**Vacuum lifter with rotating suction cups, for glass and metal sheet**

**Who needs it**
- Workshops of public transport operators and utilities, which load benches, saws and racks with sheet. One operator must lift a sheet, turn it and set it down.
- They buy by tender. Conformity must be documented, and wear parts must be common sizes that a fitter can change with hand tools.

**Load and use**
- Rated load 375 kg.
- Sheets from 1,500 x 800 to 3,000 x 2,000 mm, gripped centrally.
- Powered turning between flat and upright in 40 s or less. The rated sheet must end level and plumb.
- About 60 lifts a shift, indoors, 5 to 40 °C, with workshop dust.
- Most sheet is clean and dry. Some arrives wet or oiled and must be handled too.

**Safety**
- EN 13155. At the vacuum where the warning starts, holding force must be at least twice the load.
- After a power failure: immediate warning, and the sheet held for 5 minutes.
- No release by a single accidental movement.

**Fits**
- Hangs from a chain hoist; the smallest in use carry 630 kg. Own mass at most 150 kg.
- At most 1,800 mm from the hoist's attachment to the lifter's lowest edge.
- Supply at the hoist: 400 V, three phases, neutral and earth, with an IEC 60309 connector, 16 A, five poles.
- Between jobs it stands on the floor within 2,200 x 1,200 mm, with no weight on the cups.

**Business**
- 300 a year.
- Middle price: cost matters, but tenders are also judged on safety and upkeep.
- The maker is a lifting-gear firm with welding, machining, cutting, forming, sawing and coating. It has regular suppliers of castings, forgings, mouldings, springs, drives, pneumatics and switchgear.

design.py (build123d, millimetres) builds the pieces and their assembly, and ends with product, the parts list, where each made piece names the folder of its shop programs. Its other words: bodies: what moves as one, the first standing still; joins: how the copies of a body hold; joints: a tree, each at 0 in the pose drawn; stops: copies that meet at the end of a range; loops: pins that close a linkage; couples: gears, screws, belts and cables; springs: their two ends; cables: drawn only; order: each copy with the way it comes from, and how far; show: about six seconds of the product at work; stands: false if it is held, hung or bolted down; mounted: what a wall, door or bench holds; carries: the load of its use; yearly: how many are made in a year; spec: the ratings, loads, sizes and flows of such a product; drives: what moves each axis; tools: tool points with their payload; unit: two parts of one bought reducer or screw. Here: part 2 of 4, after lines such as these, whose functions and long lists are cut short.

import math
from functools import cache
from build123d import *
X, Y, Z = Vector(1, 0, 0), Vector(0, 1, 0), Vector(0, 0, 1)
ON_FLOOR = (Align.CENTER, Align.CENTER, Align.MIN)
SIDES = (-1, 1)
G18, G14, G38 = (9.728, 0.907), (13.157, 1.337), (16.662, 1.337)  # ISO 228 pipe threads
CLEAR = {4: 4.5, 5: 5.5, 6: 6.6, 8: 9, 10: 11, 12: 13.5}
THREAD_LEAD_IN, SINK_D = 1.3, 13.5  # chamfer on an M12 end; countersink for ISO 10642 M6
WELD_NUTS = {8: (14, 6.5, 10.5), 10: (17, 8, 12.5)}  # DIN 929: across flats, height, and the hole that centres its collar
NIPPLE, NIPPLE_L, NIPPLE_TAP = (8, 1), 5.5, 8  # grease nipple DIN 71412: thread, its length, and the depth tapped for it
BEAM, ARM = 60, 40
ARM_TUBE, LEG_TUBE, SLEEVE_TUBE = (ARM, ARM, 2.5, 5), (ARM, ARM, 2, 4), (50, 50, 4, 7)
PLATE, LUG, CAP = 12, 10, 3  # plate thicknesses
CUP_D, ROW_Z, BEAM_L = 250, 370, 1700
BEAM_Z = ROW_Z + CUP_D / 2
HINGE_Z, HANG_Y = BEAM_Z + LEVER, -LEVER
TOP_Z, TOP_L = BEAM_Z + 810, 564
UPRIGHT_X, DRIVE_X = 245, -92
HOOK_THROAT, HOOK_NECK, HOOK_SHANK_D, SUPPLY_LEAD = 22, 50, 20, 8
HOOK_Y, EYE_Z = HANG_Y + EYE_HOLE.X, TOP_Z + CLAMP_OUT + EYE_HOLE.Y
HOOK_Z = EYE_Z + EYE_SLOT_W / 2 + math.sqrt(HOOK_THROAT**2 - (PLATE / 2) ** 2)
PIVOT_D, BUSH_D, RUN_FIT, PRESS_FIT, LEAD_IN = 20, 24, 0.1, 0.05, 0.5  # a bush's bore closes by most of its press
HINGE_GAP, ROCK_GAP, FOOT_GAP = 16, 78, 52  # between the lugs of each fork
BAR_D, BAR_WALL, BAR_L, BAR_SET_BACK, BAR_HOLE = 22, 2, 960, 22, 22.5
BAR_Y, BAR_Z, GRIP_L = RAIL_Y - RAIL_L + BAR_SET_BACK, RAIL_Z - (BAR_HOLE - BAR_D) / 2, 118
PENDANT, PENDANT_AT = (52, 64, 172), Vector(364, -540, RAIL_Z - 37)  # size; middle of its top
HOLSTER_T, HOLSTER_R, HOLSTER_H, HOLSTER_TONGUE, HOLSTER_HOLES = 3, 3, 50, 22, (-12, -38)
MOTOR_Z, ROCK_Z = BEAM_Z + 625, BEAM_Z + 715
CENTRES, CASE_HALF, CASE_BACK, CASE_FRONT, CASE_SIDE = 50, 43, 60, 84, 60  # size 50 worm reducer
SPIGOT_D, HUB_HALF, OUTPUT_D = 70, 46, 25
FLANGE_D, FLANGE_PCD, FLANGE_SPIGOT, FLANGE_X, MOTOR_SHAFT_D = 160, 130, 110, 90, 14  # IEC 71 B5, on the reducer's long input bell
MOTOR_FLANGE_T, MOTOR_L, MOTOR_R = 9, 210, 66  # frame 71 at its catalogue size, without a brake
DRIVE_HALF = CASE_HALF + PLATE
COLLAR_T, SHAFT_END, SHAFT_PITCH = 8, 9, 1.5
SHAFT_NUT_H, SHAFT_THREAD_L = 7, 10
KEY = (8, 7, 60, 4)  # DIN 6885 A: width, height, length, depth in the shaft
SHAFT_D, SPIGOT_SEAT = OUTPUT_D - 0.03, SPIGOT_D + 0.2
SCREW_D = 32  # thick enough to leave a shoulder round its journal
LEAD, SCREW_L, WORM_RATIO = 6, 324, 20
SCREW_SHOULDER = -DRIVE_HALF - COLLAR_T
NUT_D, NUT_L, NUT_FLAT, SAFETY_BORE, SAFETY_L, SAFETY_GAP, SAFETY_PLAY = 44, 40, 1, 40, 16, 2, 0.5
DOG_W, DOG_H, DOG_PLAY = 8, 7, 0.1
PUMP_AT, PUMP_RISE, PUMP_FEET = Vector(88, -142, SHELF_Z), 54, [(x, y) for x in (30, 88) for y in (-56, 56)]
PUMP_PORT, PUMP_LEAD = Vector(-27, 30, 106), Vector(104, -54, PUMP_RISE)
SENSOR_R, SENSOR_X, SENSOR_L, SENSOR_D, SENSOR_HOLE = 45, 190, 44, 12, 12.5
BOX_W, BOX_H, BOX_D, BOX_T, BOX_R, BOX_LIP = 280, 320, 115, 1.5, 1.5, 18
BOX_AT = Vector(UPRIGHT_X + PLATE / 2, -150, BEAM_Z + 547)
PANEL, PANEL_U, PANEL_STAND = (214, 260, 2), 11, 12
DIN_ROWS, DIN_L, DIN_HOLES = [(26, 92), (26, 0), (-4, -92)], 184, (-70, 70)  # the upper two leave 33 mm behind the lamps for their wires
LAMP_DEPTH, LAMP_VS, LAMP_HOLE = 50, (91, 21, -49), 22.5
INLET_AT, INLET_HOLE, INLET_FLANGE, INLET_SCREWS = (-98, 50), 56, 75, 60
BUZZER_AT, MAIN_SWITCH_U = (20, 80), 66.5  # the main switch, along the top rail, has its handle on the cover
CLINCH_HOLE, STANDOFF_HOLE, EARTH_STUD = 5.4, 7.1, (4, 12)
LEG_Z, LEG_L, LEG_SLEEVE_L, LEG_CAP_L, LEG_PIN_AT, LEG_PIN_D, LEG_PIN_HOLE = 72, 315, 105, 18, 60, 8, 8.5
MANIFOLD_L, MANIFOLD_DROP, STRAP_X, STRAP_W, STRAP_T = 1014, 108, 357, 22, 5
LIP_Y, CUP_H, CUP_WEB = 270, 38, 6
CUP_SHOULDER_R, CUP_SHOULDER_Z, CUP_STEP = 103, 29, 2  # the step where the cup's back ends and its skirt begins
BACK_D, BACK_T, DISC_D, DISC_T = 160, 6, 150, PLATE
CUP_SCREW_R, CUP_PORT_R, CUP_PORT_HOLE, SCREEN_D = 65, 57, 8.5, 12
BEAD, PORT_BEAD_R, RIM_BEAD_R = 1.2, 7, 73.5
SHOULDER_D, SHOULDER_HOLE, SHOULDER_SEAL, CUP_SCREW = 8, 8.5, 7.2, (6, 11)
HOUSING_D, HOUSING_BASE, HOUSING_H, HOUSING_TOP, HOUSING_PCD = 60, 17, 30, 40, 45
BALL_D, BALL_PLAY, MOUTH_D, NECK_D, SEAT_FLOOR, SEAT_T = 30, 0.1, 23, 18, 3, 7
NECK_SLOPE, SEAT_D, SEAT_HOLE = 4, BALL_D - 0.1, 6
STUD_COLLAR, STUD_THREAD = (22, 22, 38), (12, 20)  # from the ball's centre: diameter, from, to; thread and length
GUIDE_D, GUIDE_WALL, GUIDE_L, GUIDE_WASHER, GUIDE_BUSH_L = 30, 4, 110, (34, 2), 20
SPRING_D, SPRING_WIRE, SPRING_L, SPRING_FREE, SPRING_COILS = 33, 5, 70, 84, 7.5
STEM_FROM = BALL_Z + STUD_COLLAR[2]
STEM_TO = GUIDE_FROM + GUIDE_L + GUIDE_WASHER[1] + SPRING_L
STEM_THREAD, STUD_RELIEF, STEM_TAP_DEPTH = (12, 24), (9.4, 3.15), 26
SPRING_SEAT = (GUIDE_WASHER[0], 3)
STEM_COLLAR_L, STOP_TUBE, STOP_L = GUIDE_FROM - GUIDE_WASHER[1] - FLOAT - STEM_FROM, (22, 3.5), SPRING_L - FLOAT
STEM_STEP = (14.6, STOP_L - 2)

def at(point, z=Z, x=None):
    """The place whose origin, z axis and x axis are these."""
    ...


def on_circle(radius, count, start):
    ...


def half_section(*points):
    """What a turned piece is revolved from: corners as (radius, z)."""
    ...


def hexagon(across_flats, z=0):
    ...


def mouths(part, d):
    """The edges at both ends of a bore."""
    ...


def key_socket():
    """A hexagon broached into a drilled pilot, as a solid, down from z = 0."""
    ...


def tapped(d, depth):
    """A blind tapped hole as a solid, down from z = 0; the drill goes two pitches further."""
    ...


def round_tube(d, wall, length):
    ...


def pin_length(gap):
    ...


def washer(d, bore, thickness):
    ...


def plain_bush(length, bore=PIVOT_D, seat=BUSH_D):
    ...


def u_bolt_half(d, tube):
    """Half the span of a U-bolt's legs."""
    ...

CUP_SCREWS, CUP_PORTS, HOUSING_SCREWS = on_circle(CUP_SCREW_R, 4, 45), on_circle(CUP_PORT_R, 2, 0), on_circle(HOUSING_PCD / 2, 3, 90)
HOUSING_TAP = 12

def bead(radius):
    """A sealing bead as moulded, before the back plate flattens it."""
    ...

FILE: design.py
def make_cup():
    # The lip seals on the sheet and gives 6 mm
    rim, recess, floor = CUP_D / 2, DISC_D / 2 + 0.5, CUP_H - CUP_WEB
    shoulder, skirt = (CUP_SHOULDER_R, CUP_SHOULDER_Z), (CUP_SHOULDER_R + 1, CUP_SHOULDER_Z - CUP_STEP)
    with BuildPart() as cup:
        with BuildSketch(Plane.XZ):
            with BuildLine():
                Polyline((rim, 3), (rim, 0), (rim - 4, 0))
                ThreePointArc((rim - 4, 0), (rim - 14, 11), (rim - 29, 18))
                Polyline((rim - 29, 18), (recess + 15, 6), (recess + 2, 6), (recess, floor), (0, floor), (0, CUP_H), (BACK_D / 2 + 2, CUP_H))
                ThreePointArc((BACK_D / 2 + 2, CUP_H), (rim - 32, 35), shoulder)
                Line(shoulder, skirt)
                ThreePointArc(skirt, (rim - 10, 17), (rim, 3))
            make_face()
        revolve(axis=Axis.Z)
        with BuildSketch():
            with PolarLocations(recess + 9, 8, 22.5):
                Rectangle(22, 5)
        extrude(amount=9, mode=Mode.SUBTRACT)
        with Locations(*[(x, y, CUP_H) for x, y in CUP_SCREWS]):
            Hole(SHOULDER_SEAL / 2, CUP_WEB)
        with Locations(*[(x, y, CUP_H) for x, y in CUP_PORTS]):
            Hole(CUP_PORT_HOLE / 2, CUP_WEB)
            add(bead(PORT_BEAD_R))
        with Locations((0, 0, CUP_H)):
            add(bead(RIM_BEAD_R))
    return cup.part


def make_back_plate():
    with BuildPart() as plate:
        with BuildSketch():
            Circle(BACK_D / 2)
            with Locations(*CUP_SCREWS):
                Circle(SHOULDER_HOLE / 2, mode=Mode.SUBTRACT)
            with Locations(*CUP_PORTS):
                Circle(G18[0] / 2, mode=Mode.SUBTRACT)
        extrude(amount=BACK_T)
        with Locations(*[at((x, y, 0), -Z) for x, y in HOUSING_SCREWS]):
            CounterSinkHole(CLEAR[6] / 2, SINK_D / 2, BACK_T, 90)
    return plate.part


def make_clamp_disc():
    # Holds the cup's web against the back plate
    with BuildPart() as disc:
        with BuildSketch():
            Circle(DISC_D / 2)
            with Locations(*CUP_SCREWS):
                Circle(CUP_SCREW[0] / 2, mode=Mode.SUBTRACT)
            with Locations(*CUP_PORTS):
                Circle(SCREEN_D / 2, mode=Mode.SUBTRACT)
        extrude(amount=DISC_T)
    return disc.part


SOCKET_R, SOCKET_Z = (BALL_D + BALL_PLAY) / 2, SEAT_FLOOR + BALL_D / 2
MOUTH_Z = SOCKET_Z + math.sqrt(SOCKET_R**2 - (MOUTH_D / 2) ** 2)


def make_ball_housing():
    with BuildPart() as housing:
        with BuildSketch(Plane.XZ):
            with BuildLine():
                Polyline((MOUTH_D / 2, MOUTH_Z), (MOUTH_D / 2, HOUSING_H), (HOUSING_TOP / 2, HOUSING_H), (HOUSING_D / 2, HOUSING_BASE),
                         (HOUSING_D / 2, 0), (SOCKET_R + 0.5, 0), (SOCKET_R, 0.5), (SOCKET_R, SOCKET_Z))
                RadiusArc((SOCKET_R, SOCKET_Z), (MOUTH_D / 2, MOUTH_Z), -SOCKET_R)
            make_face()
        revolve(axis=Axis.Z)
        with Locations(*[at((x, y, 0), -Z) for x, y in HOUSING_SCREWS]):
            add(tapped(6, HOUSING_TAP), mode=Mode.SUBTRACT)
    return housing.part


DISH = math.radians(118 / 2)
SEAT_POINT = SOCKET_Z - SOCKET_R / math.sin(DISH)  # tip of the dish
SEAT_DISH = 2 * (SEAT_T - SEAT_POINT) * math.tan(DISH)


def make_ball_seat():
    r, dish, hole = SEAT_D / 2, SEAT_DISH / 2, SEAT_HOLE / 2
    with BuildPart() as seat:
        revolve(half_section((hole, 0), (r, 0), (r, SEAT_T), (dish, SEAT_T), (hole, SEAT_POINT + hole / math.tan(DISH))), Axis.Z)
    return seat.part


NECK_Z = math.sqrt((BALL_D / 2) ** 2 - (NECK_D / 2) ** 2)
POLE = (5, -math.sqrt((BALL_D / 2) ** 2 - 5**2))  # the flat where the ball was parted off


def make_ball_stud():
    """The ball's centre is the origin."""
    (collar_d, collar_from, collar_to), (d, length), (relief_d, relief_l) = STUD_COLLAR, STUD_THREAD, STUD_RELIEF
    end = collar_to + length
    with BuildPart() as stud:
        with BuildSketch(Plane.XZ):
            with BuildLine():
                ThreePointArc(POLE, (BALL_D / 2, 0), (NECK_D / 2, NECK_Z))
                Polyline((NECK_D / 2, NECK_Z), (NECK_D / 2, collar_from - NECK_SLOPE), (collar_d / 2, collar_from), (collar_d / 2, collar_to),
                         (relief_d / 2, collar_to), (relief_d / 2, collar_to + relief_l),
                         (d / 2, collar_to + relief_l), (d / 2, end - THREAD_LEAD_IN), (d / 2 - THREAD_LEAD_IN, end), (0, end), (0, POLE[1]), POLE)
            make_face()
        revolve(axis=Axis.Z)
        with Locations(at((0, 0, POLE[1]), -Z)):
            add(key_socket(), mode=Mode.SUBTRACT)
    return stud.part


STEM_SHOULDER = STEM_TO - STEM_FROM - STOP_L
STEM_STEP_END = STEM_SHOULDER + STEM_STEP[1]
STEM_L, STEM_RUN_OUT = STEM_STEP_END + STEM_THREAD[1], 3


def make_stem():
    collar, r, step, d = STUD_COLLAR[0] / 2, (PIVOT_D - RUN_FIT) / 2, STEM_STEP[0] / 2, STEM_THREAD[0]
    with BuildPart() as stem:
        revolve(half_section((0, 0), (collar - 0.5, 0), (collar, 0.5), (collar, STEM_COLLAR_L), (r, STEM_COLLAR_L), (r, STEM_SHOULDER - 0.5),
                             (r - 0.5, STEM_SHOULDER), (step, STEM_SHOULDER),
                             (step, STEM_STEP_END - 0.5), (step - 0.5, STEM_STEP_END), (d / 2, STEM_STEP_END), (d / 2, STEM_L - THREAD_LEAD_IN),
                             (d / 2 - THREAD_LEAD_IN, STEM_L), (0, STEM_L)), Axis.Z)
        with Locations((0, 0, STEM_L)):
            add(key_socket(), mode=Mode.SUBTRACT)
        with Locations(at((0, 0, 0), -Z)):
            add(tapped(STUD_THREAD[0], STEM_TAP_DEPTH), mode=Mode.SUBTRACT)
    return stem.part


def make_guide_tube():
    with BuildPart() as tube:
        add(round_tube(GUIDE_D, (GUIDE_D - BUSH_D) / 2, GUIDE_L))  # reamed to take the bushes
        chamfer(mouths(tube, BUSH_D), LEAD_IN)
    return tube.part


def make_guide_bush():
    return plain_bush(GUIDE_BUSH_L)


def make_guide_washer():
    """Lies on the guide tube's end, and takes a spring and one of the stem's stops."""
    return washer(GUIDE_WASHER[0], PIVOT_D + 0.5, GUIDE_WASHER[1])


def make_stem_spring():
    return round_tube(SPRING_D, SPRING_WIRE, SPRING_L)


def make_stop_tube():
    return round_tube(*STOP_TUBE, STOP_L)


def make_spring_seat():
    return washer(SPRING_SEAT[0], 12.5, SPRING_SEAT[1])


# ---------------------------------------------------------------- bought: fasteners

SOCKET_HEADS = {4: (7, 3), 5: (8.5, 4), 6: (10, 5), 8: (13, 6), 10: (16, 8), 12: (18, 10)}  # ISO 4762: head, key
HEX_HEADS = {8: (13, 5.3), 10: (16, 6.4)}  # ISO 4017: across flats, height
NUTS = {4: (7, 3.2), 5: (8, 4.7), 6: (10, 5.2), 8: (13, 6.8), 10: (16, 8.4), 12: (18, 10.8)}  # ISO 4032: across flats, height


def shank(d, length):
    return [(0, -length), (d / 2 - 0.5, -length), (d / 2, 0.5 - length)]


@cache
def make_socket_screw(d, length):
    head, key = SOCKET_HEADS[d]
    with BuildPart() as screw:
        revolve(half_section(*shank(d, length), (d / 2, 0), (head / 2, 0), (head / 2, 0.9 * d), (head / 2 - 0.1 * d, d), (0, d)), Axis.Z)
        extrude(hexagon(key, d), amount=-0.55 * d, mode=Mode.SUBTRACT)
    return screw.part


@cache
def make_hex_bolt(d, length):
    across_flats, height = HEX_HEADS[d]
    with BuildPart() as bolt:
        revolve(half_section(*shank(d, length), (d / 2, 0), (0, 0)), Axis.Z)
        extrude(hexagon(across_flats), amount=height)
    return bolt.part


SHOULDER_L = BACK_T + CUP_WEB


def make_shoulder_screw():
    """ISO 7379."""
    (d, length), r = CUP_SCREW, SHOULDER_D / 2 - 0.01
    with BuildPart() as screw:
        revolve(half_section(*shank(d, SHOULDER_L + length), (d / 2, -SHOULDER_L), (r, -SHOULDER_L), (r, 0), (6.5, 0), (6.5, 5), (6, 5.5), (0, 5.5)),
                Axis.Z)
        extrude(hexagon(4, 5.5), amount=-3.3, mode=Mode.SUBTRACT)
    return screw.part


@cache
def make_spring_pin(d, length):
    """ISO 8752, standing on z = 0, sprung nearly down to its hole."""
    r, bore = d / 2 + 0.04, 0.3 * d
    with BuildPart() as pin:
        revolve(half_section((bore, 0), (r - 0.4, 0), (r, 1.2), (r, length - 1.2), (r - 0.4, length), (bore, length)), Axis.Z)
        Box(d, 0.6, length, align=(Align.MIN, Align.CENTER, Align.MIN), mode=Mode.SUBTRACT)
    return pin.part


def make_countersunk_screw():
    """ISO 10642 M6 x 16."""
    with BuildPart() as screw:
        revolve(half_section(*shank(6, 16), (3, -3.72), (6.72, 0), (0, 0)), Axis.Z)
        extrude(hexagon(4), amount=-2.2, mode=Mode.SUBTRACT)
    return screw.part


@cache
def make_pan_screw(length):
    """ISO 7045 M4."""
    with BuildPart() as screw:
        revolve(half_section(*shank(4, length), (2, 0), (4, 0), (4, 1.4), (2.5, 3.1), (0, 3.1)), Axis.Z)
        with Locations((0, 0, 3.1)):
            Box(4, 0.9, 3, mode=Mode.SUBTRACT)
            Box(0.9, 4, 3, mode=Mode.SUBTRACT)
    return screw.part


def make_set_screw(d, length):
    """ISO 4026."""
    with BuildPart() as screw:
        revolve(half_section(*shank(d, length), (d / 2, 0), (0, 0)), Axis.Z)
        extrude(hexagon(d / 2), amount=-d / 2, mode=Mode.SUBTRACT)
    return screw.part


def rod(d, length, align=Align.MAX):
    with BuildPart() as part:
        Cylinder(d / 2, length, align=(Align.CENTER, Align.CENTER, align))
    return part.part


@cache
def plain_nut(d, across_flats, height):
    with BuildPart() as nut:
        extrude(hexagon(across_flats), amount=height)
        Cylinder(d / 2, height, align=ON_FLOOR, mode=Mode.SUBTRACT)
    return nut.part


@cache
def make_lock_nut(d):
    """ISO 7040."""
    across_flats, height = NUTS[d]
    with BuildPart() as nut:
        add(plain_nut(d, across_flats, height))
        revolve(half_section((d / 2, height), (0.47 * across_flats, height), (0.4 * across_flats, height + 0.3 * d), (d / 2, height + 0.3 * d)),
                Axis.Z)
    return nut.part


def make_weld_nut(d):
    across_flats, height, hole = WELD_NUTS[d]
    with BuildPart() as nut:
        add(plain_nut(d, across_flats, height))
        with Locations((0, 0, -1)):
            add(washer(hole - 0.1, d, 1))
    return nut.part


def make_grease_nipple():
    with BuildPart() as nipple:
        revolve(half_section(*shank(NIPPLE[0], NIPPLE_L), (NIPPLE[0] / 2, 0), (2.4, 3), (2.4, 5), (3.25, 6.5), (3.25, 7.5), (1.8, 10), (0, 10)),
                Axis.Z)
        extrude(hexagon(9), amount=3)
        with Locations(at((0, 0, -NIPPLE_L), -Z)):
            Hole(1.5, NIPPLE_L + 8)
    return nipple.part


def make_clinch_nut():
    with BuildPart() as nut:
        revolve(half_section((2, -0.9), (CLINCH_HOLE / 2, -0.9), (CLINCH_HOLE / 2, 0), (3.95, 0), (3.95, 2), (2, 2)), Axis.Z)
    return nut.part


def make_knob(knob):
    """The tip of its stud is the origin."""
    d, length, head_d, head_h = knob
    with BuildPart() as part:
        revolve(half_section((0, 0), (d / 2 - 0.5, 0), (d / 2, 0.5), (d / 2, length), (0.3 * head_d, length), (0.3 * head_d, length + 0.25 * head_h),
                             (head_d / 2, length + 0.45 * head_h),
                             (head_d / 2, length + 0.85 * head_h), (0.35 * head_d, length + head_h), (0, length + head_h)), Axis.Z)
        with Locations((0, 0, length)), PolarLocations(0.56 * head_d, 7):
            Cylinder(0.13 * head_d, head_h, align=ON_FLOOR, mode=Mode.SUBTRACT)
    return part.part


U_BOLT_TAIL = 11  # beyond the plate that it clamps


def make_u_bolt(d, tube, plate=STRAP_T):
    """Its bow bears on z = 0 and its legs point to +z."""
    half, end = u_bolt_half(d, tube), tube + plate + U_BOLT_TAIL
    with BuildPart() as bolt:
        with BuildLine(Plane.YZ) as path:
            FilletPolyline((-half, end), (-half, -d / 2), (half, -d / 2), (half, end), radius=1.2 * d)
        with BuildSketch(Plane((0, -half, end))):
            Circle(d / 2)
        sweep(path=path.wire())
    return bolt.part


def make_key():
    with BuildPart() as key:
        with BuildSketch(Plane.YZ.offset(OUTPUT_D / 2 - KEY[3])):
            SlotOverall(KEY[2], KEY[0], rotation=90)
        extrude(amount=KEY[1])
    return key.part


SHAFT_NUT_D, SHAFT_LOCK = 38, (4, 6)


def make_shaft_nut():
    # It sets the thrust bearings' preload, and a set screw locks it
    with BuildPart() as nut:
        add(washer(SHAFT_NUT_D, OUTPUT_D, SHAFT_NUT_H))
        with PolarLocations(SHAFT_NUT_D / 2, 4, 45):
            Box(4, 5, SHAFT_NUT_H, align=ON_FLOOR, mode=Mode.SUBTRACT)
        with Locations(at((0, -SHAFT_NUT_D / 2, SHAFT_NUT_H / 2), -Y)):
            Hole(SHAFT_LOCK[0] / 2, SHAFT_NUT_D / 2)
    return nut.part


def make_leg_pin():
    """Its head bears on z = 0."""
    # A sprung ball near its tip, which is not drawn, keeps it in
    length = SLEEVE_TUBE[0] + 8
    with BuildPart() as pin:
        revolve(half_section((0, -length), (3, -length), (LEG_PIN_D / 2, 1.5 - length), (LEG_PIN_D / 2, 0), (7, 0), (7, 3), (4, 4), (7, 7), (7, 9),
                             (0, 9)), Axis.Z)
    return pin.part


def make_leg_cap():
    """It is stretched on."""
    with BuildPart() as cap:
        with BuildSketch():
            RectangleRounded(ARM + 3, ARM + 3, LEG_TUBE[3] + 1.5)
        extrude(amount=LEG_CAP_L + 3)
        fillet(cap.edges().group_by(Axis.Z)[-1], 2)
        with BuildSketch():
            RectangleRounded(ARM - 1, ARM - 1, LEG_TUBE[3] - 0.5)
        extrude(amount=LEG_CAP_L, mode=Mode.SUBTRACT)
    return cap.part


def make_grip():
    """For a 22 mm bar, whose end is the origin; it is stretched on."""
    r = (BAR_D - 0.7) / 2
    with BuildPart() as grip:
        with BuildSketch(Plane.XZ):
            with BuildLine():
                Polyline((14, -8), (16.5, -6), (16.5, 0), (13, 4), (0, 4), (0, 0), (r, 0), (r, -GRIP_L), (14, -GRIP_L))
                ThreePointArc((14, -GRIP_L), (16, -GRIP_L / 2), (14, -8))
            make_face()
        revolve(axis=Axis.Z)
    return grip.part


# ---------------------------------------------------------------- bought: hook

def make_hook():
    """Round the middle of its throat, in the plane y = 0."""
    bow = [(40, 21, 18), (10, 26, 20), (-20, 28, 20), (-50, 28, 20), (-70, 28, 20), (-90, 28, 20), (-110, 27, 20), (-130, 24, 18), (-155, 19, 15),
           (-175, 14, 12)]  # angle, depth, width
    rows = [((0, HOOK_NECK), 0, HOOK_SHANK_D, HOOK_SHANK_D), ((3, HOOK_NECK - 10), 20, 20, 19), ((12, 30), 40, 20, 18)]
    rows += [(on_circle(HOOK_THROAT + depth / 2, 1, angle)[0], angle, depth, width) for angle, depth, width in bow] + [((-33, 8), -165, 9, 9),
            ((-40, 18), -145, 4, 5)]
    with BuildPart() as hook:
        for (x, z), angle, depth, width in rows:
            a = math.radians(angle)
            with BuildSketch(Plane((x, 0, z), x_dir=(math.cos(a), 0, math.sin(a)), z_dir=(math.sin(a), 0, -math.cos(a)))):
                Ellipse(depth / 2, width / 2 - 0.01)
        loft()
        revolve(half_section((0, HOOK_NECK - 1), (7, HOOK_NECK - 1), (7, HOOK_NECK + 14), (12, HOOK_NECK + 14), (12, HOOK_NECK + 21),
                             (0, HOOK_NECK + 21)), Axis.Z)
        with Locations((-12, 0, HOOK_NECK - 7)):
            Box(12, 6, 8)
    return hook.part


def make_hook_latch():
    with BuildPart() as latch:
        with BuildSketch(Plane.XZ):
            Polygon((-18, HOOK_NECK - 3), (-21, HOOK_NECK - 3), (-27, 10), (-25, 10), (-18, HOOK_NECK - 12), align=None)
        extrude(amount=5, both=True)
    return latch.part


def make_hook_swivel():
    with BuildPart() as swivel:
        revolve(half_section((7.1, 1), (13, 1), (22, 16), (22, 26), (0, 26), (0, 21.5), (12.5, 21.5), (12.5, 14), (7.1, 14)), Axis.Z)
        with Locations(at((22, 0, 21), X)):
            Hole(3, 7)
    return swivel.part


def make_lead_clip():
    """Grips the supply lead beside the swivel; z runs along the lead."""
    with BuildPart() as clip:
        revolve(half_section((0, -6), (3, -6), (3, 0), (4, 0), (7, 4), (7, 16), (5, 22), (SUPPLY_LEAD / 2, 22), (SUPPLY_LEAD / 2, 6), (0, 6)),
                Axis.Z)
    return clip.part


# ---------------------------------------------------------------- bought: gear motor and lead screw. Insides

def ring(bore, outside, width):
    """A shielded ball bearing, standing on z = 0."""
    a, b = bore / 2 + 0.03, outside / 2
    c, d = a + 0.3 * (b - a), b - 0.25 * (b - a)
    with BuildPart() as part:
        revolve(half_section((a, 0), (c, 0), (c, 0.8), (d, 0.8), (d, 0), (b, 0), (b, width), (d, width), (d, width - 0.8), (c, width - 0.8),
                             (c, width), (a, width)), Axis.Z)
    return part.part


WORM_AXIS = at((0, -CENTRES, 0), X)
WHEEL_BEARING, WHEEL_SEAL, WORM_BEARING, INPUT_BEARING, INPUT_SEAL = (40, 68, 15), (40, 62, 8), (20, 47, 14), (30, 55, 13), (30, 47, 7)
MOTOR_BEARING = (15, 35, 11)
MOTOR_BOLTS = on_circle(FLANGE_PCD / 2, 4, 45)


def make_reducer_case():
    """The output's axis is z, the worm lies along x in front of it."""
    middle, depth = (CASE_BACK - CASE_FRONT) / 2, CASE_BACK + CASE_FRONT
    with BuildPart() as case:
        with Locations((0, middle, 0)):
            Box(2 * CASE_SIDE - 8, depth - 12, 2 * CASE_HALF - 4)
            with Locations(*[(0, 0, s * (CASE_HALF - 9)) for s in SIDES]):
                Box(2 * CASE_SIDE, depth, 18)  # the two foot rails
            with Locations(*[(0, 0, z) for z in (-11, 0, 11)]):
                Box(2 * CASE_SIDE - 2, depth - 2, 3)  # cooling ribs
        with Locations(*[(0, y, s * (CASE_HALF - 9)) for s in SIDES for y in (-CASE_FRONT, CASE_BACK)]):
            Box(52, 8, 11, mode=Mode.SUBTRACT)
            with Locations(*[(s * 52, 0, 0) for s in SIDES]):
                Box(9, 8, 11, mode=Mode.SUBTRACT)
        with Locations(*[at((u * 40, -CASE_FRONT, v * 35), -Y) for u in SIDES for v in SIDES]):
            Hole(8.5 / 2, 9)  # foot holes on 80 x 70
        with Locations(*[at((0, 8 - CASE_FRONT, s * 18), -Y) for s in SIDES]):
            Cylinder(6, 9, align=ON_FLOOR)  # level and drain plugs
        with BuildSketch(*[Plane((0, -1 - CASE_FRONT, s * 18), z_dir=Y) for s in SIDES]):
            RegularPolygon(3, 6, major_radius=False)
        extrude(amount=4, mode=Mode.SUBTRACT)
        with Locations(at((34, 8 - CASE_FRONT, 0), -Y)):
            Cylinder(9, 9, align=ON_FLOOR)  # oil plug
        with Locations(at((34, -1 - CASE_FRONT, 0), -Y)):
            Hole(3, 4)
        Cylinder(SPIGOT_D / 2, 2 * HUB_HALF)
        with BuildPart(WORM_AXIS, mode=Mode.PRIVATE) as neck:
            revolve(half_section((0, -CASE_SIDE), (30, -CASE_SIDE), (30, 50), (33, 50), (33, FLANGE_X - 16), (60, FLANGE_X - 12),
                                 (FLANGE_D / 2 - 2, FLANGE_X - 12), (FLANGE_D / 2, FLANGE_X - 10), (FLANGE_D / 2, FLANGE_X), (0, FLANGE_X)), Axis.Z)
            rib = half_section((32, CASE_SIDE + 1), (41, FLANGE_X - 14), (32, FLANGE_X - 14))
            for k in range(8):  # ribs round the input bell
                extrude(rib.rotate(Axis.Z, 22.5 + 45 * k), amount=1.5, both=True)
        with BuildPart(mode=Mode.PRIVATE) as worm_room:
            revolve(half_section((0, -56), (23.5, -56), (23.5, -42), (17, -42), (17, 45), (27.5, 45), (27.5, 58), (23.5, 58), (23.5, FLANGE_X - 4),
                                 (FLANGE_SPIGOT / 2, FLANGE_X - 4), (FLANGE_SPIGOT / 2, FLANGE_X), (0, FLANGE_X)), Axis.Z)
            with Locations(*[(x, y, FLANGE_X - 12) for x, y in MOTOR_BOLTS]):
                Cylinder(4, 12, align=ON_FLOOR)
        with Locations(WORM_AXIS):
            add(neck.part)
            add(worm_room.part, mode=Mode.SUBTRACT)
        wheel_room = [(31, HUB_HALF), (31, 33), (34, 33), (34, 18), (43, 16)]
        revolve(half_section((0, HUB_HALF), *wheel_room, *[(r, -z) for r, z in reversed(wheel_room)], (0, -HUB_HALF)), Axis.Z, mode=Mode.SUBTRACT)
    return case.part


def lip_seal(bore, outside, width):
    """ISO 6194, standing on z = 0; its lip and its rubber rim are drawn free."""
    a, b = bore / 2, outside / 2 + 0.15
    with BuildPart() as seal:
        revolve(half_section((a + 0.5, 0), (a + 3.5, 0), (a + 3.5, width - 2.5), (b - 2.5, width - 2.5), (b - 2.5, 0), (b, 0), (b, width),
                             (a + 0.5, width), (a - 1, 2)), Axis.Z)
    return seal.part


def make_worm_wheel():
    """With the hollow output: bore 25, key 8."""
    outline = [(20, HUB_HALF), (20, 18), (24, 18), (24, 10), (40, 10)]
    with BuildPart() as wheel:
        revolve(half_section((OUTPUT_D / 2, HUB_HALF), *outline, *[(r, -z) for r, z in reversed(outline)], (OUTPUT_D / 2, -HUB_HALF)), Axis.Z)
        Torus(CENTRES, 14.5, mode=Mode.SUBTRACT)
        Box(15.8, KEY[0], 2 * HUB_HALF, align=(Align.MIN, Align.CENTER, Align.CENTER), mode=Mode.SUBTRACT)
    return wheel.part


def make_worm():
    """With the hollow input: bore 14, key 5."""
    with BuildPart() as worm:
        revolve(half_section((0, -55), (10, -55), (10, -42), (12, -42), (12, -24), (14, -22), (14, 22), (12, 24), (12, 40), (16.5, 42), (16.5, 45),
                             (15, 45), (15, FLANGE_X - 6), (MOTOR_SHAFT_D / 2, FLANGE_X - 6), (MOTOR_SHAFT_D / 2, FLANGE_X - 30), (0, FLANGE_X - 30)),
                Axis.Z)
        with Locations((0, 0, FLANGE_X - 30)):
            Box(9.3, 5, 24, align=(Align.MIN, Align.CENTER, Align.MIN), mode=Mode.SUBTRACT)
    return worm.part


TERMINAL_BOX, TERMINAL_Z, TERMINAL_OUT = 76, 82, 108
MOTOR_GLAND = Vector(-80, -TERMINAL_BOX / 2 - 22, TERMINAL_Z + 16)  # its mouth
MOTOR_NECK, MOTOR_FINS, MOTOR_BEARINGS, STATOR_R = 36, (44, 150), (6, 147), (33.5, 55)


def make_motor_frame():
    """z runs from the flange's face toward the fan; the terminal box is on -x. The neck leaves room for the flange's bolts."""
    (fins_from, fins_to), (front, rear), seat, barrel = MOTOR_FINS, MOTOR_BEARINGS, MOTOR_BEARING[1] / 2, STATOR_R[1] + 3
    end = fins_to + 12
    with BuildPart() as frame:
        revolve(half_section((0, -3.5), (FLANGE_SPIGOT / 2 - 0.02, -3.5), (FLANGE_SPIGOT / 2 - 0.02, 0), (FLANGE_D / 2, 0),
                             (FLANGE_D / 2, MOTOR_FLANGE_T - 2), (FLANGE_D / 2 - 2, MOTOR_FLANGE_T), (54, MOTOR_FLANGE_T), (52, 16),
                             (52, MOTOR_NECK - 4), (MOTOR_R - 2, MOTOR_NECK + 4), (MOTOR_R - 2, fins_from), (barrel, fins_from), (barrel, fins_to),
                             (MOTOR_R - 1, fins_to), (MOTOR_R - 1, end), (0, end)), Axis.Z)
        with Locations((0, 0, fins_from)), PolarLocations(MOTOR_R - 5, 32):
            Box(10, 2.5, fins_to - fins_from, align=ON_FLOOR)  # fins
        with Locations((0, 0, MOTOR_NECK - 10)), PolarLocations(MOTOR_R - 9, 4):
            Cylinder(7, 14, align=ON_FLOOR)  # the end shield's ears
        with BuildSketch(Plane.XY.offset(MOTOR_NECK - 10)), PolarLocations(MOTOR_R - 8, 4):
            RegularPolygon(4, 6, major_radius=False)
        extrude(amount=-3.5)  # and the heads of its bolts
        with BuildSketch(Plane.YZ.offset(-40)):
            with Locations((0, TERMINAL_Z)):
                RectangleRounded(TERMINAL_BOX, TERMINAL_BOX, 8)
        extrude(amount=52 - TERMINAL_OUT)
        with BuildSketch(Plane.YZ.offset(12 - TERMINAL_OUT)):
            with Locations((0, TERMINAL_Z)):
                RectangleRounded(TERMINAL_BOX + 3, TERMINAL_BOX + 3, 9)
        extrude(amount=-12)
        fillet(frame.edges().group_by(Axis.X)[0], 4)
        with BuildSketch(Plane.YZ.offset(-TERMINAL_OUT)):
            with Locations((0, TERMINAL_Z)):
                RectangleRounded(TERMINAL_BOX - 18, TERMINAL_BOX - 18, 6)
        extrude(amount=-1.5)  # the lid's raised panel
        with Locations(at(MOTOR_GLAND, Y)):
            Cylinder(10, 22, align=ON_FLOOR)  # cable gland
        with Locations(*[(x, y, MOTOR_FLANGE_T) for x, y in MOTOR_BOLTS]):
            Hole(5, MOTOR_FLANGE_T)
        revolve(half_section((0, -4), (8, -4), (8, front), (seat, front), (seat, 20), (44, 26), (46, fins_from - 4), (STATOR_R[1], fins_from + 2),
                             (STATOR_R[1], rear - 3), (seat, rear), (seat, rear + MOTOR_BEARING[2]), (8, rear + MOTOR_BEARING[2]), (8, end),
                             (0, end)), Axis.Z, mode=Mode.SUBTRACT)
    return frame.part


def make_motor_stator():
    bore, outside = STATOR_R
    with BuildPart() as stator:
        revolve(half_section((bore, 62), (36, 62), (36, 48), (50, 48), (50, 62), (outside, 62), (outside, 127), (50, 127), (50, 141), (36, 141),
                             (36, 127), (bore, 127)), Axis.Z)
    return stator.part


def make_motor_rotor():
    """With its keyed shaft and the fan."""
    journal, cage, rear = MOTOR_BEARING[0] / 2, STATOR_R[0] - 0.3, MOTOR_BEARINGS[1]
    with BuildPart() as rotor:
        revolve(half_section((0, -30), (MOTOR_SHAFT_D / 2, -30), (MOTOR_SHAFT_D / 2, 0), (journal, 0), (journal, 17), (10, 17), (10, 62), (cage, 62),
                             (cage, 127), (10, 127), (10, rear), (journal, rear), (journal, 168), (54, 168), (54, 170), (14, 170), (14, 194),
                             (0, 194)), Axis.Z)
        with Locations((0, 0, -28)):
            Box(9, 5, 20, align=(Align.MIN, Align.CENTER, Align.MIN))
        with Locations((0, 0, 169)), PolarLocations(33, 9):
            Box(40, 1.5, 24, align=ON_FLOOR)
    return rotor.part


def make_motor_cowl():
    """It steps in behind the band that carries the rating plate."""
    rim, taper = MOTOR_FINS[1] + 4, MOTOR_L - 26
    with BuildPart() as cowl:
        with BuildSketch(Plane.XZ) as outline:
            Polygon((0, MOTOR_L), (MOTOR_R - 10, MOTOR_L), (MOTOR_R - 6, taper + 3), (MOTOR_R, taper), (MOTOR_R, rim), (MOTOR_R - 1, rim),
                    (MOTOR_R - 1, taper - 1), (MOTOR_R - 7, taper + 2), (MOTOR_R - 11, MOTOR_L - 1), (0, MOTOR_L - 1), align=None)
            fillet(outline.vertices().filter_by_position(Axis.X, 1, MOTOR_R).filter_by_position(Axis.Y, MOTOR_L - 3, MOTOR_L), 7)
        revolve(axis=Axis.Z)
        with BuildSketch(Plane.XZ.rotated((0, 0, 145))):
            with Locations((MOTOR_R, (rim + taper) / 2)):
                Rectangle(1.2, taper - rim - 8)
        revolve(axis=Axis.Z, revolution_arc=70)  # rating plate
        with Locations((0, 0, MOTOR_L)), PolarLocations(33, 16):
            Box(30, 5, 6, mode=Mode.SUBTRACT)
    return cowl.part


def make_lead_screw():
    """One piece: its own journal runs through the reducer's hollow output, with a key and a lock nut. z = 0 is the middle of the reducer."""
    # Its maker machines the journal to order, and runs the thread out under the shoulder. Inside the reducer
    r, journal, end, top = SCREW_D / 2, SHAFT_D / 2, SCREW_SHOULDER - SCREW_L, DRIVE_HALF + SHAFT_END
    thread = top - SHAFT_THREAD_L
    with BuildPart() as screw:
        revolve(half_section((0, end), (r - 2, end), (r, end + 2), (r, SCREW_SHOULDER), (journal, SCREW_SHOULDER), (journal, thread),
                             (OUTPUT_D / 2, thread), (OUTPUT_D / 2, top - 1), (OUTPUT_D / 2 - 1, top), (0, top)), Axis.Z)
        with BuildSketch(Plane.YZ.offset(OUTPUT_D / 2 - KEY[3])):
            SlotOverall(KEY[2], KEY[0], rotation=90)
        extrude(amount=KEY[1], mode=Mode.SUBTRACT)
    return screw.part


def make_lead_nut():
    """With a flat for its set screw, and a slot underneath for the safety nut's dogs."""
    with BuildPart() as nut:
        add(washer(NUT_D - 0.05, SCREW_D + 0.1, NUT_L))
        with Locations((0, NUT_D / 2 - NUT_FLAT, NUT_L / 2)):
            Box(NUT_D, NUT_D, 12, align=(Align.CENTER, Align.MIN, Align.CENTER), mode=Mode.SUBTRACT)
        Box(NUT_D, DOG_W + DOG_PLAY, DOG_H, align=ON_FLOOR, mode=Mode.SUBTRACT)
    return nut.part


def make_safety_nut():
    with BuildPart() as nut:
        add(washer(SAFETY_BORE - SAFETY_PLAY, SCREW_D + 0.1, SAFETY_L + DOG_H))
        with Locations(*[(0, s * (SAFETY_BORE + DOG_W) / 2, SAFETY_L) for s in SIDES]):
            Box(SAFETY_BORE, SAFETY_BORE, DOG_H, align=ON_FLOOR, mode=Mode.SUBTRACT)
    return nut.part


# ---------------------------------------------------------------- bought: vacuum parts

def make_pump():
    """Its feet stand on z = 0; the vane head is on -x."""
    with BuildPart() as pump:
        with BuildPart(mode=Mode.PRIVATE) as barrel:
            revolve(half_section((0, -48), (40, -48), (50, -40), (50, -14), (40, -8), (40, 0), (46, 6), (46, 84), (48, 84), (48, 122), (44, 132),
                                 (34, 138), (0, 138)), Axis.Z)
            with Locations((0, 0, 138)), PolarLocations(20, 10):
                Box(18, 3, 4, mode=Mode.SUBTRACT)
            with Locations((0, 0, -14)), PolarLocations(41, 12, 15):
                Box(8, 2.5, 22, align=ON_FLOOR)
        with BuildPart(mode=Mode.PRIVATE) as room:
            revolve(half_section((0, -42), (32, -42), (32, -16), (6.1, -16), (6.1, 14), (24.5, 14), (24.5, 78), (6.1, 78), (6.1, 110), (0, 110)),
                    Axis.Z)
        with Locations(at((0, 0, PUMP_RISE), X)):
            add(barrel.part)
        with Locations((65, 0, 0)):
            Box(90, 128, 4, align=ON_FLOOR)
            Box(90, 50, 18, align=ON_FLOOR)
        with Locations((38, -40, PUMP_RISE)):
            Box(44, 14, 34)  # rating plate's pad
        with Locations(at((PUMP_LEAD.X, -40, PUMP_LEAD.Z), -Y)):
            Cylinder(8, -PUMP_LEAD.Y - 40, align=ON_FLOOR)  # cable gland
        with Locations((PUMP_PORT.X, PUMP_PORT.Y, PUMP_RISE)):
            Cylinder(10, PUMP_PORT.Z - PUMP_RISE, align=ON_FLOOR)
        with Locations(at((0, 0, PUMP_RISE), X)):
            add(room.part, mode=Mode.SUBTRACT)
        with Locations(PUMP_PORT):
            Hole(G14[0] / 2, 11)
            Hole(4, 30)
        with Locations(at((PUMP_PORT.X, 0, 0), -Z)):
            Hole(4, PUMP_RISE - 25)  # exhaust
        with Locations(*[(x, y, 4) for x, y in PUMP_FEET]):
            Hole(CLEAR[6] / 2, 4)
    return pump.part


def make_pump_rotor():
    # Armature, shaft and four vanes
    with BuildPart() as rotor:
        revolve(half_section((0, -41.5), (25, -41.5), (25, -16.5), (6, -16.5), (6, 16), (24, 16), (24, 76), (6, 76), (6, 108), (0, 108)), Axis.Z)
        with Locations((0, 0, -41.5)), PolarLocations(26, 4):
            Box(11.6, 3, 25, align=ON_FLOOR)
    return rotor.part


BARB, BARB_COLLAR = 0.6, 2.5


def barb(hose, start):
    """A tail for a hose of that bore, from z = start outward; a collar at its root takes the ferrule."""
    r = hose / 2
    return [(r + BARB, start), (r + BARB, start + BARB_COLLAR), (r, start + BARB_COLLAR),
            *[p for k in range(3) for p in ((r, start + 5 + 6 * k), (r + BARB, start + 5 + 6 * k))], (r - 0.5, start + 23)]


def make_hose_tail(thread, hose):
    bore = hose / 2 - 1.5
    with BuildPart() as tail:
        extrude(hexagon(thread[0] + 4), amount=6)
        revolve(half_section((0, -9), (thread[0] / 2, -9), (thread[0] / 2, 6), *barb(hose, 6), (0, 29)), Axis.Z)
        Cylinder(bore, 80, mode=Mode.SUBTRACT)
    return tail.part


def make_ferrule(bore, outside):
    """Crimped on a hose of these sizes, and with its lip on the tail's collar; z = 0 is the root of the tail."""
    lip, r = bore / 2 + BARB, outside / 2
    with BuildPart() as ferrule:
        revolve(half_section((lip, BARB_COLLAR - 1), (r + 0.5, BARB_COLLAR - 1), (r + 0.5, 18), (r, 18), (r, BARB_COLLAR), (lip, BARB_COLLAR)),
                Axis.Z)
    return ferrule.part


def make_check_valve():
    with BuildPart() as valve:
        extrude(hexagon(19), amount=12)
        revolve(half_section((0, -9), (G14[0] / 2, -9), (G14[0] / 2, 12), (9, 12), (9, 36), (6, 44), *barb(8, 44), (0, 67)), Axis.Z)
        Cylinder(2.5, 140, mode=Mode.SUBTRACT)
    return valve.part


ELBOW_RISE, ELBOW_REACH = 14, 22


def make_elbow(thread, length, mouth):
    """A swivel elbow: it screws in along -z, and its mouth points to +x."""
    r, bore = mouth / 2 + 2.5, 0.75 * mouth
    with BuildPart() as elbow:
        extrude(hexagon(thread[0] + 3), amount=5)
        revolve(half_section((0, -length), (thread[0] / 2, -length), (thread[0] / 2, 1), (r - 0.5, 1), (r - 0.5, ELBOW_RISE + r + 0.5),
                             (0, ELBOW_RISE + r + 0.5)), Axis.Z)
        with Locations(at((0, 0, ELBOW_RISE), X)):
            Cylinder(r - 1, ELBOW_REACH - 3, align=ON_FLOOR)
        with Locations(at((ELBOW_REACH - 8, 0, ELBOW_RISE), X)):
            Cylinder(r, 8, align=ON_FLOOR)
        with Locations(at((ELBOW_REACH, 0, ELBOW_RISE), X)):
            Hole(mouth / 2, 10)
            Hole(bore / 2, ELBOW_REACH)
        with Locations(at((0, 0, -length), -Z)):
            Hole(bore / 2 + 0.2, length + ELBOW_RISE + bore / 2 + 0.5)
    return elbow.part

def make_cup_cock():
    """An elbow with a quarter-turn cock, which shuts off one cup."""
    with BuildPart() as cock:
        add(make_elbow(G14, 9, 6))
        with Locations((0, 0, ELBOW_RISE + 5.5)):
            Cylinder(4, 4, align=ON_FLOOR)
        with Locations((4, 0, ELBOW_RISE + 9)):
            Box(22, 4, 6, align=ON_FLOOR)
    return cock.part


def make_port_plug():
    with BuildPart() as plug:
        revolve(half_section((0, -5), (G18[0] / 2, -5), (G18[0] / 2, 0), (7, 0), (7, 3), (0, 3)), Axis.Z)
        extrude(hexagon(5, 3), amount=-4, mode=Mode.SUBTRACT)
    return plug.part


def make_port_screen():
    with BuildPart() as screen:
        Cylinder((SCREEN_D + 0.1) / 2, 5, align=ON_FLOOR)
        with Locations((0, 0, 5)):
            Hole(SCREEN_D / 2 - 1, 4.5)
            with GridLocations(2.6, 2.6, 3, 3):
                Hole(0.8, 5)
    return screen.part


VALVE_L, VALVE_SLEEVE, VALVE_TRAVEL, VALVE_HEX, VALVE_BARREL = 86, (44, 50), 12, 12, 22
VALVE_PORTS, VALVE_PORT_D, VALVE_GROOVE = (19, 34), 5, (3, 26)  # cross holes for the cups and for the reservoir; the sleeve's groove
# Release takes two actions: on hold, a sprung plunger in the sleeve drops into a groove of the body, and must be lifted before the sleeve can be
# drawn back. Its place along the sleeve, diameter and drop; its collar's diameter, height and seat; its boss's diameter and top
LOCK_AT, LOCK_D, LOCK_DROP, LOCK_COLLAR, LOCK_BOSS = 41, 5, 2.5, (8, 2, 17), (14, 30)


def make_valve_body():
    """z runs from the socket toward the operator. A wall parts the two rings of cross holes."""
    r = VALVE_BARREL / 2
    near, far = (VALVE_HEX + LOCK_AT + s * (LOCK_D + 0.4) / 2 for s in SIDES)
    with BuildPart() as body:
        revolve(half_section((0, -11), (G38[0] / 2, -11), (G38[0] / 2, 0), (r, 0), (r, near), (r - LOCK_DROP, near), (r - LOCK_DROP, far), (r, far),
                             (r, VALVE_L), (0, VALVE_L)), Axis.Z)
        for z in (0, VALVE_L - VALVE_HEX):
            extrude(hexagon(27, z), amount=VALVE_HEX)
        with Locations((0, 0, VALVE_L)):
            Hole(G38[0] / 2, 12)
            Hole(5, VALVE_L - VALVE_PORTS[1] + 4)
        with Locations(at((0, 0, -11), -Z)):
            Hole(5, 11 + VALVE_PORTS[0] + 4)
        with Locations(*[at((0, 0, z), way) for z in VALVE_PORTS for way in (X, Y)]):
            Cylinder(VALVE_PORT_D / 2, 24, mode=Mode.SUBTRACT)
    return body.part


LOCK_AXIS = at((0, 0, LOCK_AT), -X)


def make_valve_sleeve():
    """Pushed toward the sheet, its groove joins the cups to the reservoir; drawn back, it opens the cups to the air."""
    (d, length), (near, far), (collar_d, collar_h, seat), bore = VALVE_SLEEVE, VALVE_GROOVE, LOCK_COLLAR, VALVE_BARREL / 2 + 0.05
    with BuildPart() as grip:
        revolve(half_section((bore, 0), (d / 2 - 2, 0), (d / 2, 2), (d / 2, 8), (d / 2 - 3, 12), (d / 2 - 3, length - 12), (d / 2, length - 8),
                             (d / 2, length - 2), (d / 2 - 2, length), (bore, length), (bore, far), (14, far), (14, near), (bore, near)), Axis.Z)
        with Locations(LOCK_AXIS * Pos(0, 0, seat)):
            Cylinder(LOCK_BOSS[0] / 2, LOCK_BOSS[1] - seat, align=ON_FLOOR)
            Cylinder(collar_d / 2 + 0.1, collar_h + LOCK_DROP, align=ON_FLOOR, mode=Mode.SUBTRACT)
        with Locations(LOCK_AXIS):
            Cylinder(LOCK_D / 2 + 0.05, LOCK_BOSS[1], align=ON_FLOOR, mode=Mode.SUBTRACT)
    return grip.part


def make_valve_lock():
    """z = 0 is the valve's axis; it is drawn lifted, riding on the barrel."""
    # The spring in the boss is not drawn
    (collar_d, collar_h, seat), r, tip, knob = LOCK_COLLAR, LOCK_D / 2, VALVE_BARREL / 2, LOCK_BOSS[1] + LOCK_DROP + 0.5
    low, high = seat + LOCK_DROP, seat + LOCK_DROP + collar_h
    with BuildPart() as plunger:
        revolve(half_section((0, tip), (r, tip), (r, low), (collar_d / 2, low), (collar_d / 2, high), (r, high), (r, knob), (5, knob), (5, knob + 5),
                             (8, knob + 8), (8, knob + 11), (6, knob + 12), (0, knob + 12)), Axis.Z)
    return plunger.part


def make_supply_tee():
    """Screws in along -z; one tail points to +x, the other to +y."""
    with BuildPart() as tee:
        revolve(half_section((0, -10), (G38[0] / 2, -10), (G38[0] / 2, 0), (10, 0), (10, 24), (0, 24)), Axis.Z)
        with BuildPart(mode=Mode.PRIVATE) as tail:
            revolve(half_section((0, 0), (4, 0), *barb(8, 9), (0, 32)), Axis.Z)
        with Locations(*[at((0, 0, 13), way) for way in (X, Y)]):
            add(tail.part)
        with Locations(*[at(13 * Z + 32 * way, way) for way in (X, Y)]):
            Hole(2.5, 29)
        with Locations(at((0, 0, -10), -Z)):
            Hole(5, 28)
    return tee.part


TEE_L, TEE_RISE = 36, 26


def make_gauge_tee():
    """Screws in along -z; the gauge stands on +x, the filter goes into its far end, and the sensing hose leaves on +y."""
    with BuildPart() as tee:
        revolve(half_section((0, -11), (G38[0] / 2, -11), (G38[0] / 2, 0), (12, 0), (12, TEE_L), (0, TEE_L)), Axis.Z)
        with Locations(at((0, 0, 14), X)):
            Cylinder(9.5, TEE_RISE, align=ON_FLOOR)
        with Locations(at((0, 0, 14), Y)):
            Cylinder(5.5, 22, align=ON_FLOOR)
        with Locations((0, 0, TEE_L)):
            Hole(G38[0] / 2, 12)
            Hole(5, TEE_L + 11)
        with Locations(at((TEE_RISE, 0, 14), X)):
            Hole(G14[0] / 2, 12)
            Hole(3, TEE_RISE)
        with Locations(at((0, 22, 14), Y)):
            Hole(3, 10)
            Hole(2, 22)
    return tee.part


GAUGE_D, GAUGE_RISE, GAUGE_T = 64, 52, 26


def make_gauge():
    """Its stem screws in along -z, and its dial faces -y."""
    dial = at((0, -GAUGE_T / 2, GAUGE_RISE), -Y)
    with BuildPart() as gauge:
        with BuildPart(mode=Mode.PRIVATE) as case:
            revolve(half_section((0, -GAUGE_T), (GAUGE_D / 2 - 4, -GAUGE_T), (GAUGE_D / 2 - 2, 2 - GAUGE_T), (GAUGE_D / 2 - 2, -7), (GAUGE_D / 2, -7),
                                 (GAUGE_D / 2, -1), (GAUGE_D / 2 - 3, 0), (GAUGE_D / 2 - 4, -4), (0, -4)), Axis.Z)
            with Locations((0, 0, -4)), PolarLocations(GAUGE_D / 2 - 9, 21, -45, 270, endpoint=True):
                Box(6, 0.8, 0.8, mode=Mode.SUBTRACT)  # ticks
        with Locations(dial):
            add(case.part)
        revolve(half_section((1.5, -10), (G14[0] / 2, -10), (G14[0] / 2, 24), (0, 24), (0, 10), (1.5, 10)), Axis.Z)
        extrude(hexagon(15, 4), amount=12)
    return gauge.part


def make_gauge_needle():
    with BuildPart() as needle:
        Cylinder(3, 2, align=ON_FLOOR)
        with BuildSketch(Plane.XY.offset(1)):
            Polygon((-9, -1.6), (23, -0.4), (23, 0.4), (-9, 1.6), align=None)
        extrude(amount=0.8)
    return needle.part


FILTER_D, FILTER_L, FILTER_PORT = 90, 84, 24


def make_filter():
    # Its outlet screws in along -z
    r = FILTER_D / 2
    with BuildPart() as can:
        revolve(half_section((0, -10), (G38[0] / 2, -10), (G38[0] / 2, 0), (13, 0), (13, 8), (r - 8, 8), (r - 2, 14), (r - 2, 36), (r, 36), (r, 42),
                             (r - 2, 42), (r - 2, FILTER_L - 8), (r - 10, FILTER_L), (0, FILTER_L)), Axis.Z)
        with Locations(at((0, 0, FILTER_PORT), -X)):
            Cylinder(11.5, r + 6, align=ON_FLOOR)
        revolve(half_section((0, -10), (5, -10), (5, 14), (r - 11, 14), (r - 11, FILTER_L - 6), (0, FILTER_L - 6)), Axis.Z, mode=Mode.SUBTRACT)
        with Locations(at((-r - 6, 0, FILTER_PORT), -X)):
            Hole(G14[0] / 2, 11)
            Hole(5, 20)
    return can.part


def make_filter_element():
    return round_tube(54, 14, FILTER_L - 20)


# ---------------------------------------------------------------- bought: electrical parts

def make_sensor():
    """Its face is z = 0, its lead leaves along -z."""
    with BuildPart() as sensor:
        revolve(half_section((0, 0), (SENSOR_D / 2, 0), (SENSOR_D / 2, 5 - SENSOR_L), (4, 5 - SENSOR_L), (3, -SENSOR_L), (0, -SENSOR_L)), Axis.Z)
    return sensor.part


def make_pendant():
    """Hangs from z = 0; stop, up and down buttons on +x."""
    w, d, h = PENDANT
    with BuildPart() as pendant:
        with BuildSketch(Plane.YZ) as side:
            Polygon((-d / 2, 0), (d / 2, 0), (d / 2, -h), (6 - d / 2, -h), (6 - d / 2, -HOLSTER_H - 24), (-d / 2, -HOLSTER_H - 2), align=None)
            fillet(side.vertices(), 8)
        extrude(amount=w / 2, both=True)
        fillet(pendant.edges().group_by(Axis.X)[0] + pendant.edges().group_by(Axis.X)[-1], 4)
        with Locations(*[at((-w / 2, 0, v), -X) for v in HOLSTER_HOLES]):
            Hole(2, 10)
    return pendant.part


PENDANT_BUTTONS, PENDANT_BOOT_L = (-34, -90, -134), 96


def make_button(d, height):
    with BuildPart() as button:
        revolve(half_section((0, 0), (11, 0), (11, height - 5), (d / 2, height - 4), (d / 2, height - 2), (d / 4, height), (0, height)), Axis.Z)
    return button.part


def make_pendant_boot():
    with BuildPart() as boot:
        revolve(half_section((0, 0), (11, 0), (11, 50), (8.5, PENDANT_BOOT_L), (7, PENDANT_BOOT_L), (7, 10), (0, 10)), Axis.Z)
    return boot.part


def make_lamp():
    """For a 22.5 panel hole; its bezel bears on z = 0."""
    with BuildPart() as lamp:
        revolve(half_section((0, -42), (10, -42), (10, -16), (11, -16), (11, 0), (14.5, 0), (14.5, 4), (12, 5), (12, 10), (9, 13), (0, 14)), Axis.Z)
    return lamp.part


EARTH_STACK, EARTH_BARREL = (0.5, 0.8), (9, 9)  # thickness of washer and lug; how far out the barrel stands, and how high


def make_earth_lug():
    out, high = EARTH_BARREL
    with BuildPart() as tag:
        add(washer(8, 4.3, EARTH_STACK[1]))
        with Locations((3, 0, 0)):
            Box(out - 3, 4, EARTH_STACK[1], align=(Align.MIN, Align.CENTER, Align.MIN))
        with Locations((out, 0, 0)):
            Cylinder(2.5, high, align=ON_FLOOR)
    return tag.part


def make_legend_holder():
    with BuildPart() as holder:
        with BuildSketch():
            Circle(16)
            with Locations((0, -13)):
                RectangleRounded(31, 28, 3)
            Circle(LAMP_HOLE / 2, mode=Mode.SUBTRACT)
        extrude(amount=1.5)
    return holder.part


def make_legend():
    with BuildPart() as tag:
        Box(25, 8, 0.5, align=ON_FLOOR)
    return tag.part


INLET_SCREW_PLACES = [(u * INLET_SCREWS / 2, v * INLET_SCREWS / 2) for u in SIDES for v in SIDES]
# IEC 60309-2, 16 A, 3P+N+E: the shroud outside, inside and deep; the pins' circle, and their diameters with the earth last
SHROUD, PIN_CIRCLE, PIN_DS = (56, 49.6, 37), 26.5, (5, 5, 5, 5, 7)
INLET_T, CARRIER, INLET_PIN_PLACES = 4, (52, 26), on_circle(PIN_CIRCLE / 2, len(PIN_DS), 72)  # flange; the terminal carrier under it
INLET_H = INLET_T + SHROUD[2]


def make_inlet():
    (outside, inside, depth), (carrier_d, carrier_l) = SHROUD, CARRIER
    with BuildPart() as inlet:
        with BuildSketch():
            RectangleRounded(INLET_FLANGE, INLET_FLANGE, 6)
            with Locations(*INLET_SCREW_PLACES):
                Circle(CLEAR[4] / 2, mode=Mode.SUBTRACT)
        extrude(amount=INLET_T)
        revolve(half_section((0, -carrier_l), (carrier_d / 2, -carrier_l), (carrier_d / 2, 0), (outside / 2, 0), (outside / 2, INLET_H),
                             (inside / 2, INLET_H), (inside / 2, INLET_T), (0, INLET_T)), Axis.Z)
        for d, (x, y) in zip(PIN_DS, INLET_PIN_PLACES):
            with Locations((x, y, INLET_T)):
                Cylinder(d / 2, depth - 1, align=ON_FLOOR)
    return inlet.part


CONNECTOR_D, CONNECTOR_H, PLUG_RISE, PLUG_REACH = 64, 34, 108, 48


def make_connector():
    """z = 0 is the inlet's rim: the skirt goes round the shroud, and the sockets into it."""
    (outside, inside, depth), r = SHROUD, CONNECTOR_D / 2
    skirt, core = outside / 2 + 0.3, inside / 2 - 0.55
    with BuildPart() as connector:
        revolve(half_section((0, 1 - depth), (core, 1 - depth), (core, 0), (skirt, 0), (skirt, 1 - depth), (r - 1, 1 - depth), (r - 1, 2), (r, 5),
                             (r, CONNECTOR_H - 12), (r - 5, CONNECTOR_H), (0, CONNECTOR_H)), Axis.Z)
        for d, (x, y) in zip(PIN_DS, INLET_PIN_PLACES):
            with Locations((x, y, 0)):
                Cylinder(d / 2, depth, align=(Align.CENTER, Align.CENTER, Align.MAX), mode=Mode.SUBTRACT)
        with Locations((r, 0, CONNECTOR_H - 12)):
            Box(12, 20, 24)  # latch
    return connector.part


def make_connector_boot():
    """z = 0 is the inlet's rim; it turns toward -x."""
    with BuildPart() as boot:
        revolve(half_section((0, CONNECTOR_H), (23, CONNECTOR_H), (23, CONNECTOR_H + 14), (16, CONNECTOR_H + 26), (16, CONNECTOR_H + 36),
                             (0, CONNECTOR_H + 36)), Axis.Z)
        with BuildLine(Plane.XZ) as path:
            FilletPolyline((0, CONNECTOR_H + 30), (0, PLUG_RISE), (-PLUG_REACH, PLUG_RISE), radius=28)
        with BuildSketch(Plane.XY.offset(CONNECTOR_H + 30)):
            Circle(13)
        sweep(path=path.wire())
    return boot.part


def gland_flats(size):
    return size + 3 + size // 25


@cache
def make_gland(size):
    flats = gland_flats(size)
    with BuildPart() as gland:
        extrude(hexagon(flats), amount=3.5)
        revolve(half_section((0, -8), (size / 2, -8), (size / 2, 6), (flats / 2 + 0.5, 7), (flats / 2 + 0.5, 17), (size / 2, 23), (0, 23)), Axis.Z)
        Cylinder(0.3 * size, 60, mode=Mode.SUBTRACT)
    return gland.part


DIN_W, DIN_H = 35, 7.5


def make_din_rail():
    # EN 60715, 35 x 7.5, along x
    half = [(0, 0), (13.5, 0), (13.5, DIN_H - 1), (DIN_W / 2, DIN_H - 1), (DIN_W / 2, DIN_H), (12.5, DIN_H), (12.5, 1), (0, 1)]
    with BuildPart() as rail:
        with BuildSketch(Plane.YZ):
            Polygon(*half, align=None)
            mirror(about=Plane.YZ)
        extrude(amount=DIN_L / 2, both=True)
        with Locations(*[(u, 0, 1) for u in DIN_HOLES]):
            Hole(CLEAR[4] / 2, 1)
    return rail.part


# Rail-mounted gear: row, place along the rail, width, height, depth, poles
GEAR = {"Breaker": (0, -64.5, 54, 80, 68, 3), "Power supply": (0, -19, 36, 84, 58, 3), "Alarm battery": (0, 20.5, 42, 84, 58, 2),
        "Main switch": (0, MAIN_SWITCH_U, 48, 70, 60, 5),
        "Up contactor": (1, -69, 45, 58, 57, 5), "Down contactor": (1, -23.5, 45, 58, 57, 5), "Pump contactor": (1, 22, 45, 58, 57, 5),
        "Phase relay": (1, 56.5, 22.5, 66, 64, 5), "Release relay": (1, 79.5, 22.5, 62, 54, 5),
        "Terminal block": (2, -78, 27, 62, 54, 6), "Tilt overload relay": (2, -41.5, 45, 66, 64, 4), "Pump overload relay": (2, 4, 45, 66, 64, 4),
        "Cup switch": (2, 38.5, 22.5, 62, 54, 4), "Pump switch": (2, 61.5, 22.5, 62, 54, 4)}


def make_rail_gear(name):
    """z = 0 lies on the rail, and its catches snap behind both lips."""
    (_, _, width, height, depth, poles), lip = GEAR[name], DIN_W / 2
    with BuildPart() as gear:
        with BuildSketch(Plane.YZ):
            Polygon((0, 0), (lip, 0), (lip, -1), (lip - 0.6, -1), (lip + 0.4, -3.5), (lip + 1.2, -3.5), (lip + 1.2, 0), (lip + 3, 0), (lip + 3, -3.5),
                    (height / 2, -3.5), (height / 2, 0.7 * depth), (height / 2 - 13, 0.7 * depth), (height / 2 - 13, depth), (0, depth), align=None)
            mirror(about=Plane.YZ)
        extrude(amount=width / 2, both=True)
        with Locations((0, 0, 0.7 * depth)), GridLocations(width / poles, height - 13, poles, 2):
            Hole(1.8, 5)  # terminal screws
        with Locations((0, 0, depth)):
            Box(0.6 * width, 8, 4)
    return gear.part


SWITCH_SHAFT, HANDLE_NECK = 5, 14


def make_main_switch():
    # Its square shaft reaches into the handle on the cover
    with BuildPart() as switch:
        add(make_rail_gear("Main switch"))
        Box(SWITCH_SHAFT, SWITCH_SHAFT, BOX_D - PANEL_STAND - PANEL[2] - DIN_H, align=ON_FLOOR)
    return switch.part


def make_switch_handle():
    # For a 22.5 panel hole; its plate bears on z = 0
    with BuildPart() as handle:
        with BuildSketch():
            RectangleRounded(48, 48, 5)
        extrude(amount=4)
        revolve(half_section((0, -HANDLE_NECK), (11, -HANDLE_NECK), (11, 4), (18, 4), (18, 10), (0, 10)), Axis.Z)
        with BuildSketch(Plane.XY.offset(10)):
            SlotOverall(34, 10, rotation=90)
        extrude(amount=14)
        Box(SWITCH_SHAFT + 0.5, SWITCH_SHAFT + 0.5, HANDLE_NECK, align=(Align.CENTER, Align.CENTER, Align.MAX), mode=Mode.SUBTRACT)
    return handle.part


def make_buzzer():
    # For a 22.5 panel hole
    with BuildPart() as buzzer:
        revolve(half_section((0, -19), (10, -19), (10, -14), (11, -14), (11, 0), (14.5, 0), (14.5, 5), (0, 5)), Axis.Z)
        with Locations((0, 0, 5)), PolarLocations(6, 6):
            Hole(1.2, 3)
    return buzzer.part


# ---------------------------------------------------------------- places

TOP, HINGE, FRAME = Vector(0, HANG_Y, TOP_Z), Vector(0, 0, HINGE_Z), Vector(0, 0, BEAM_Z)
DRIVE, ROCK, FOOT, HOOK = Vector(DRIVE_X, HANG_Y, MOTOR_Z), Vector(DRIVE_X, HANG_Y, ROCK_Z), Vector(DRIVE_X, HANG_Y, BEAM_Z), Vector(0, HOOK_Y,
        HOOK_Z)
MOTOR = at(DRIVE + (FLANGE_X, -CENTRES, 0), X)
WORM = Pos(DRIVE) * WORM_AXIS
BOX = at(BOX_AT, X)
HINGES = [HINGE + s * UPRIGHT_X * X for s in SIDES]
FORKS = [(HINGES[0], HINGE_GAP), (HINGES[1], HINGE_GAP), (ROCK, ROCK_GAP), (FOOT, FOOT_GAP)]
PIN_WAYS = (X, -X, -X, X)
PINS = [at(centre - (gap / 2 + LUG) * way, way) for (centre, gap), way in zip(FORKS, PIN_WAYS)]
KEEPERS = [pin * Pos(0, 0, pin_length(gap)) for pin, (_, gap) in zip(PINS, FORKS)]
TOP_CLAMPS = [TOP + x * X for x in (-UPRIGHT_X, UPRIGHT_X, DRIVE_X)]
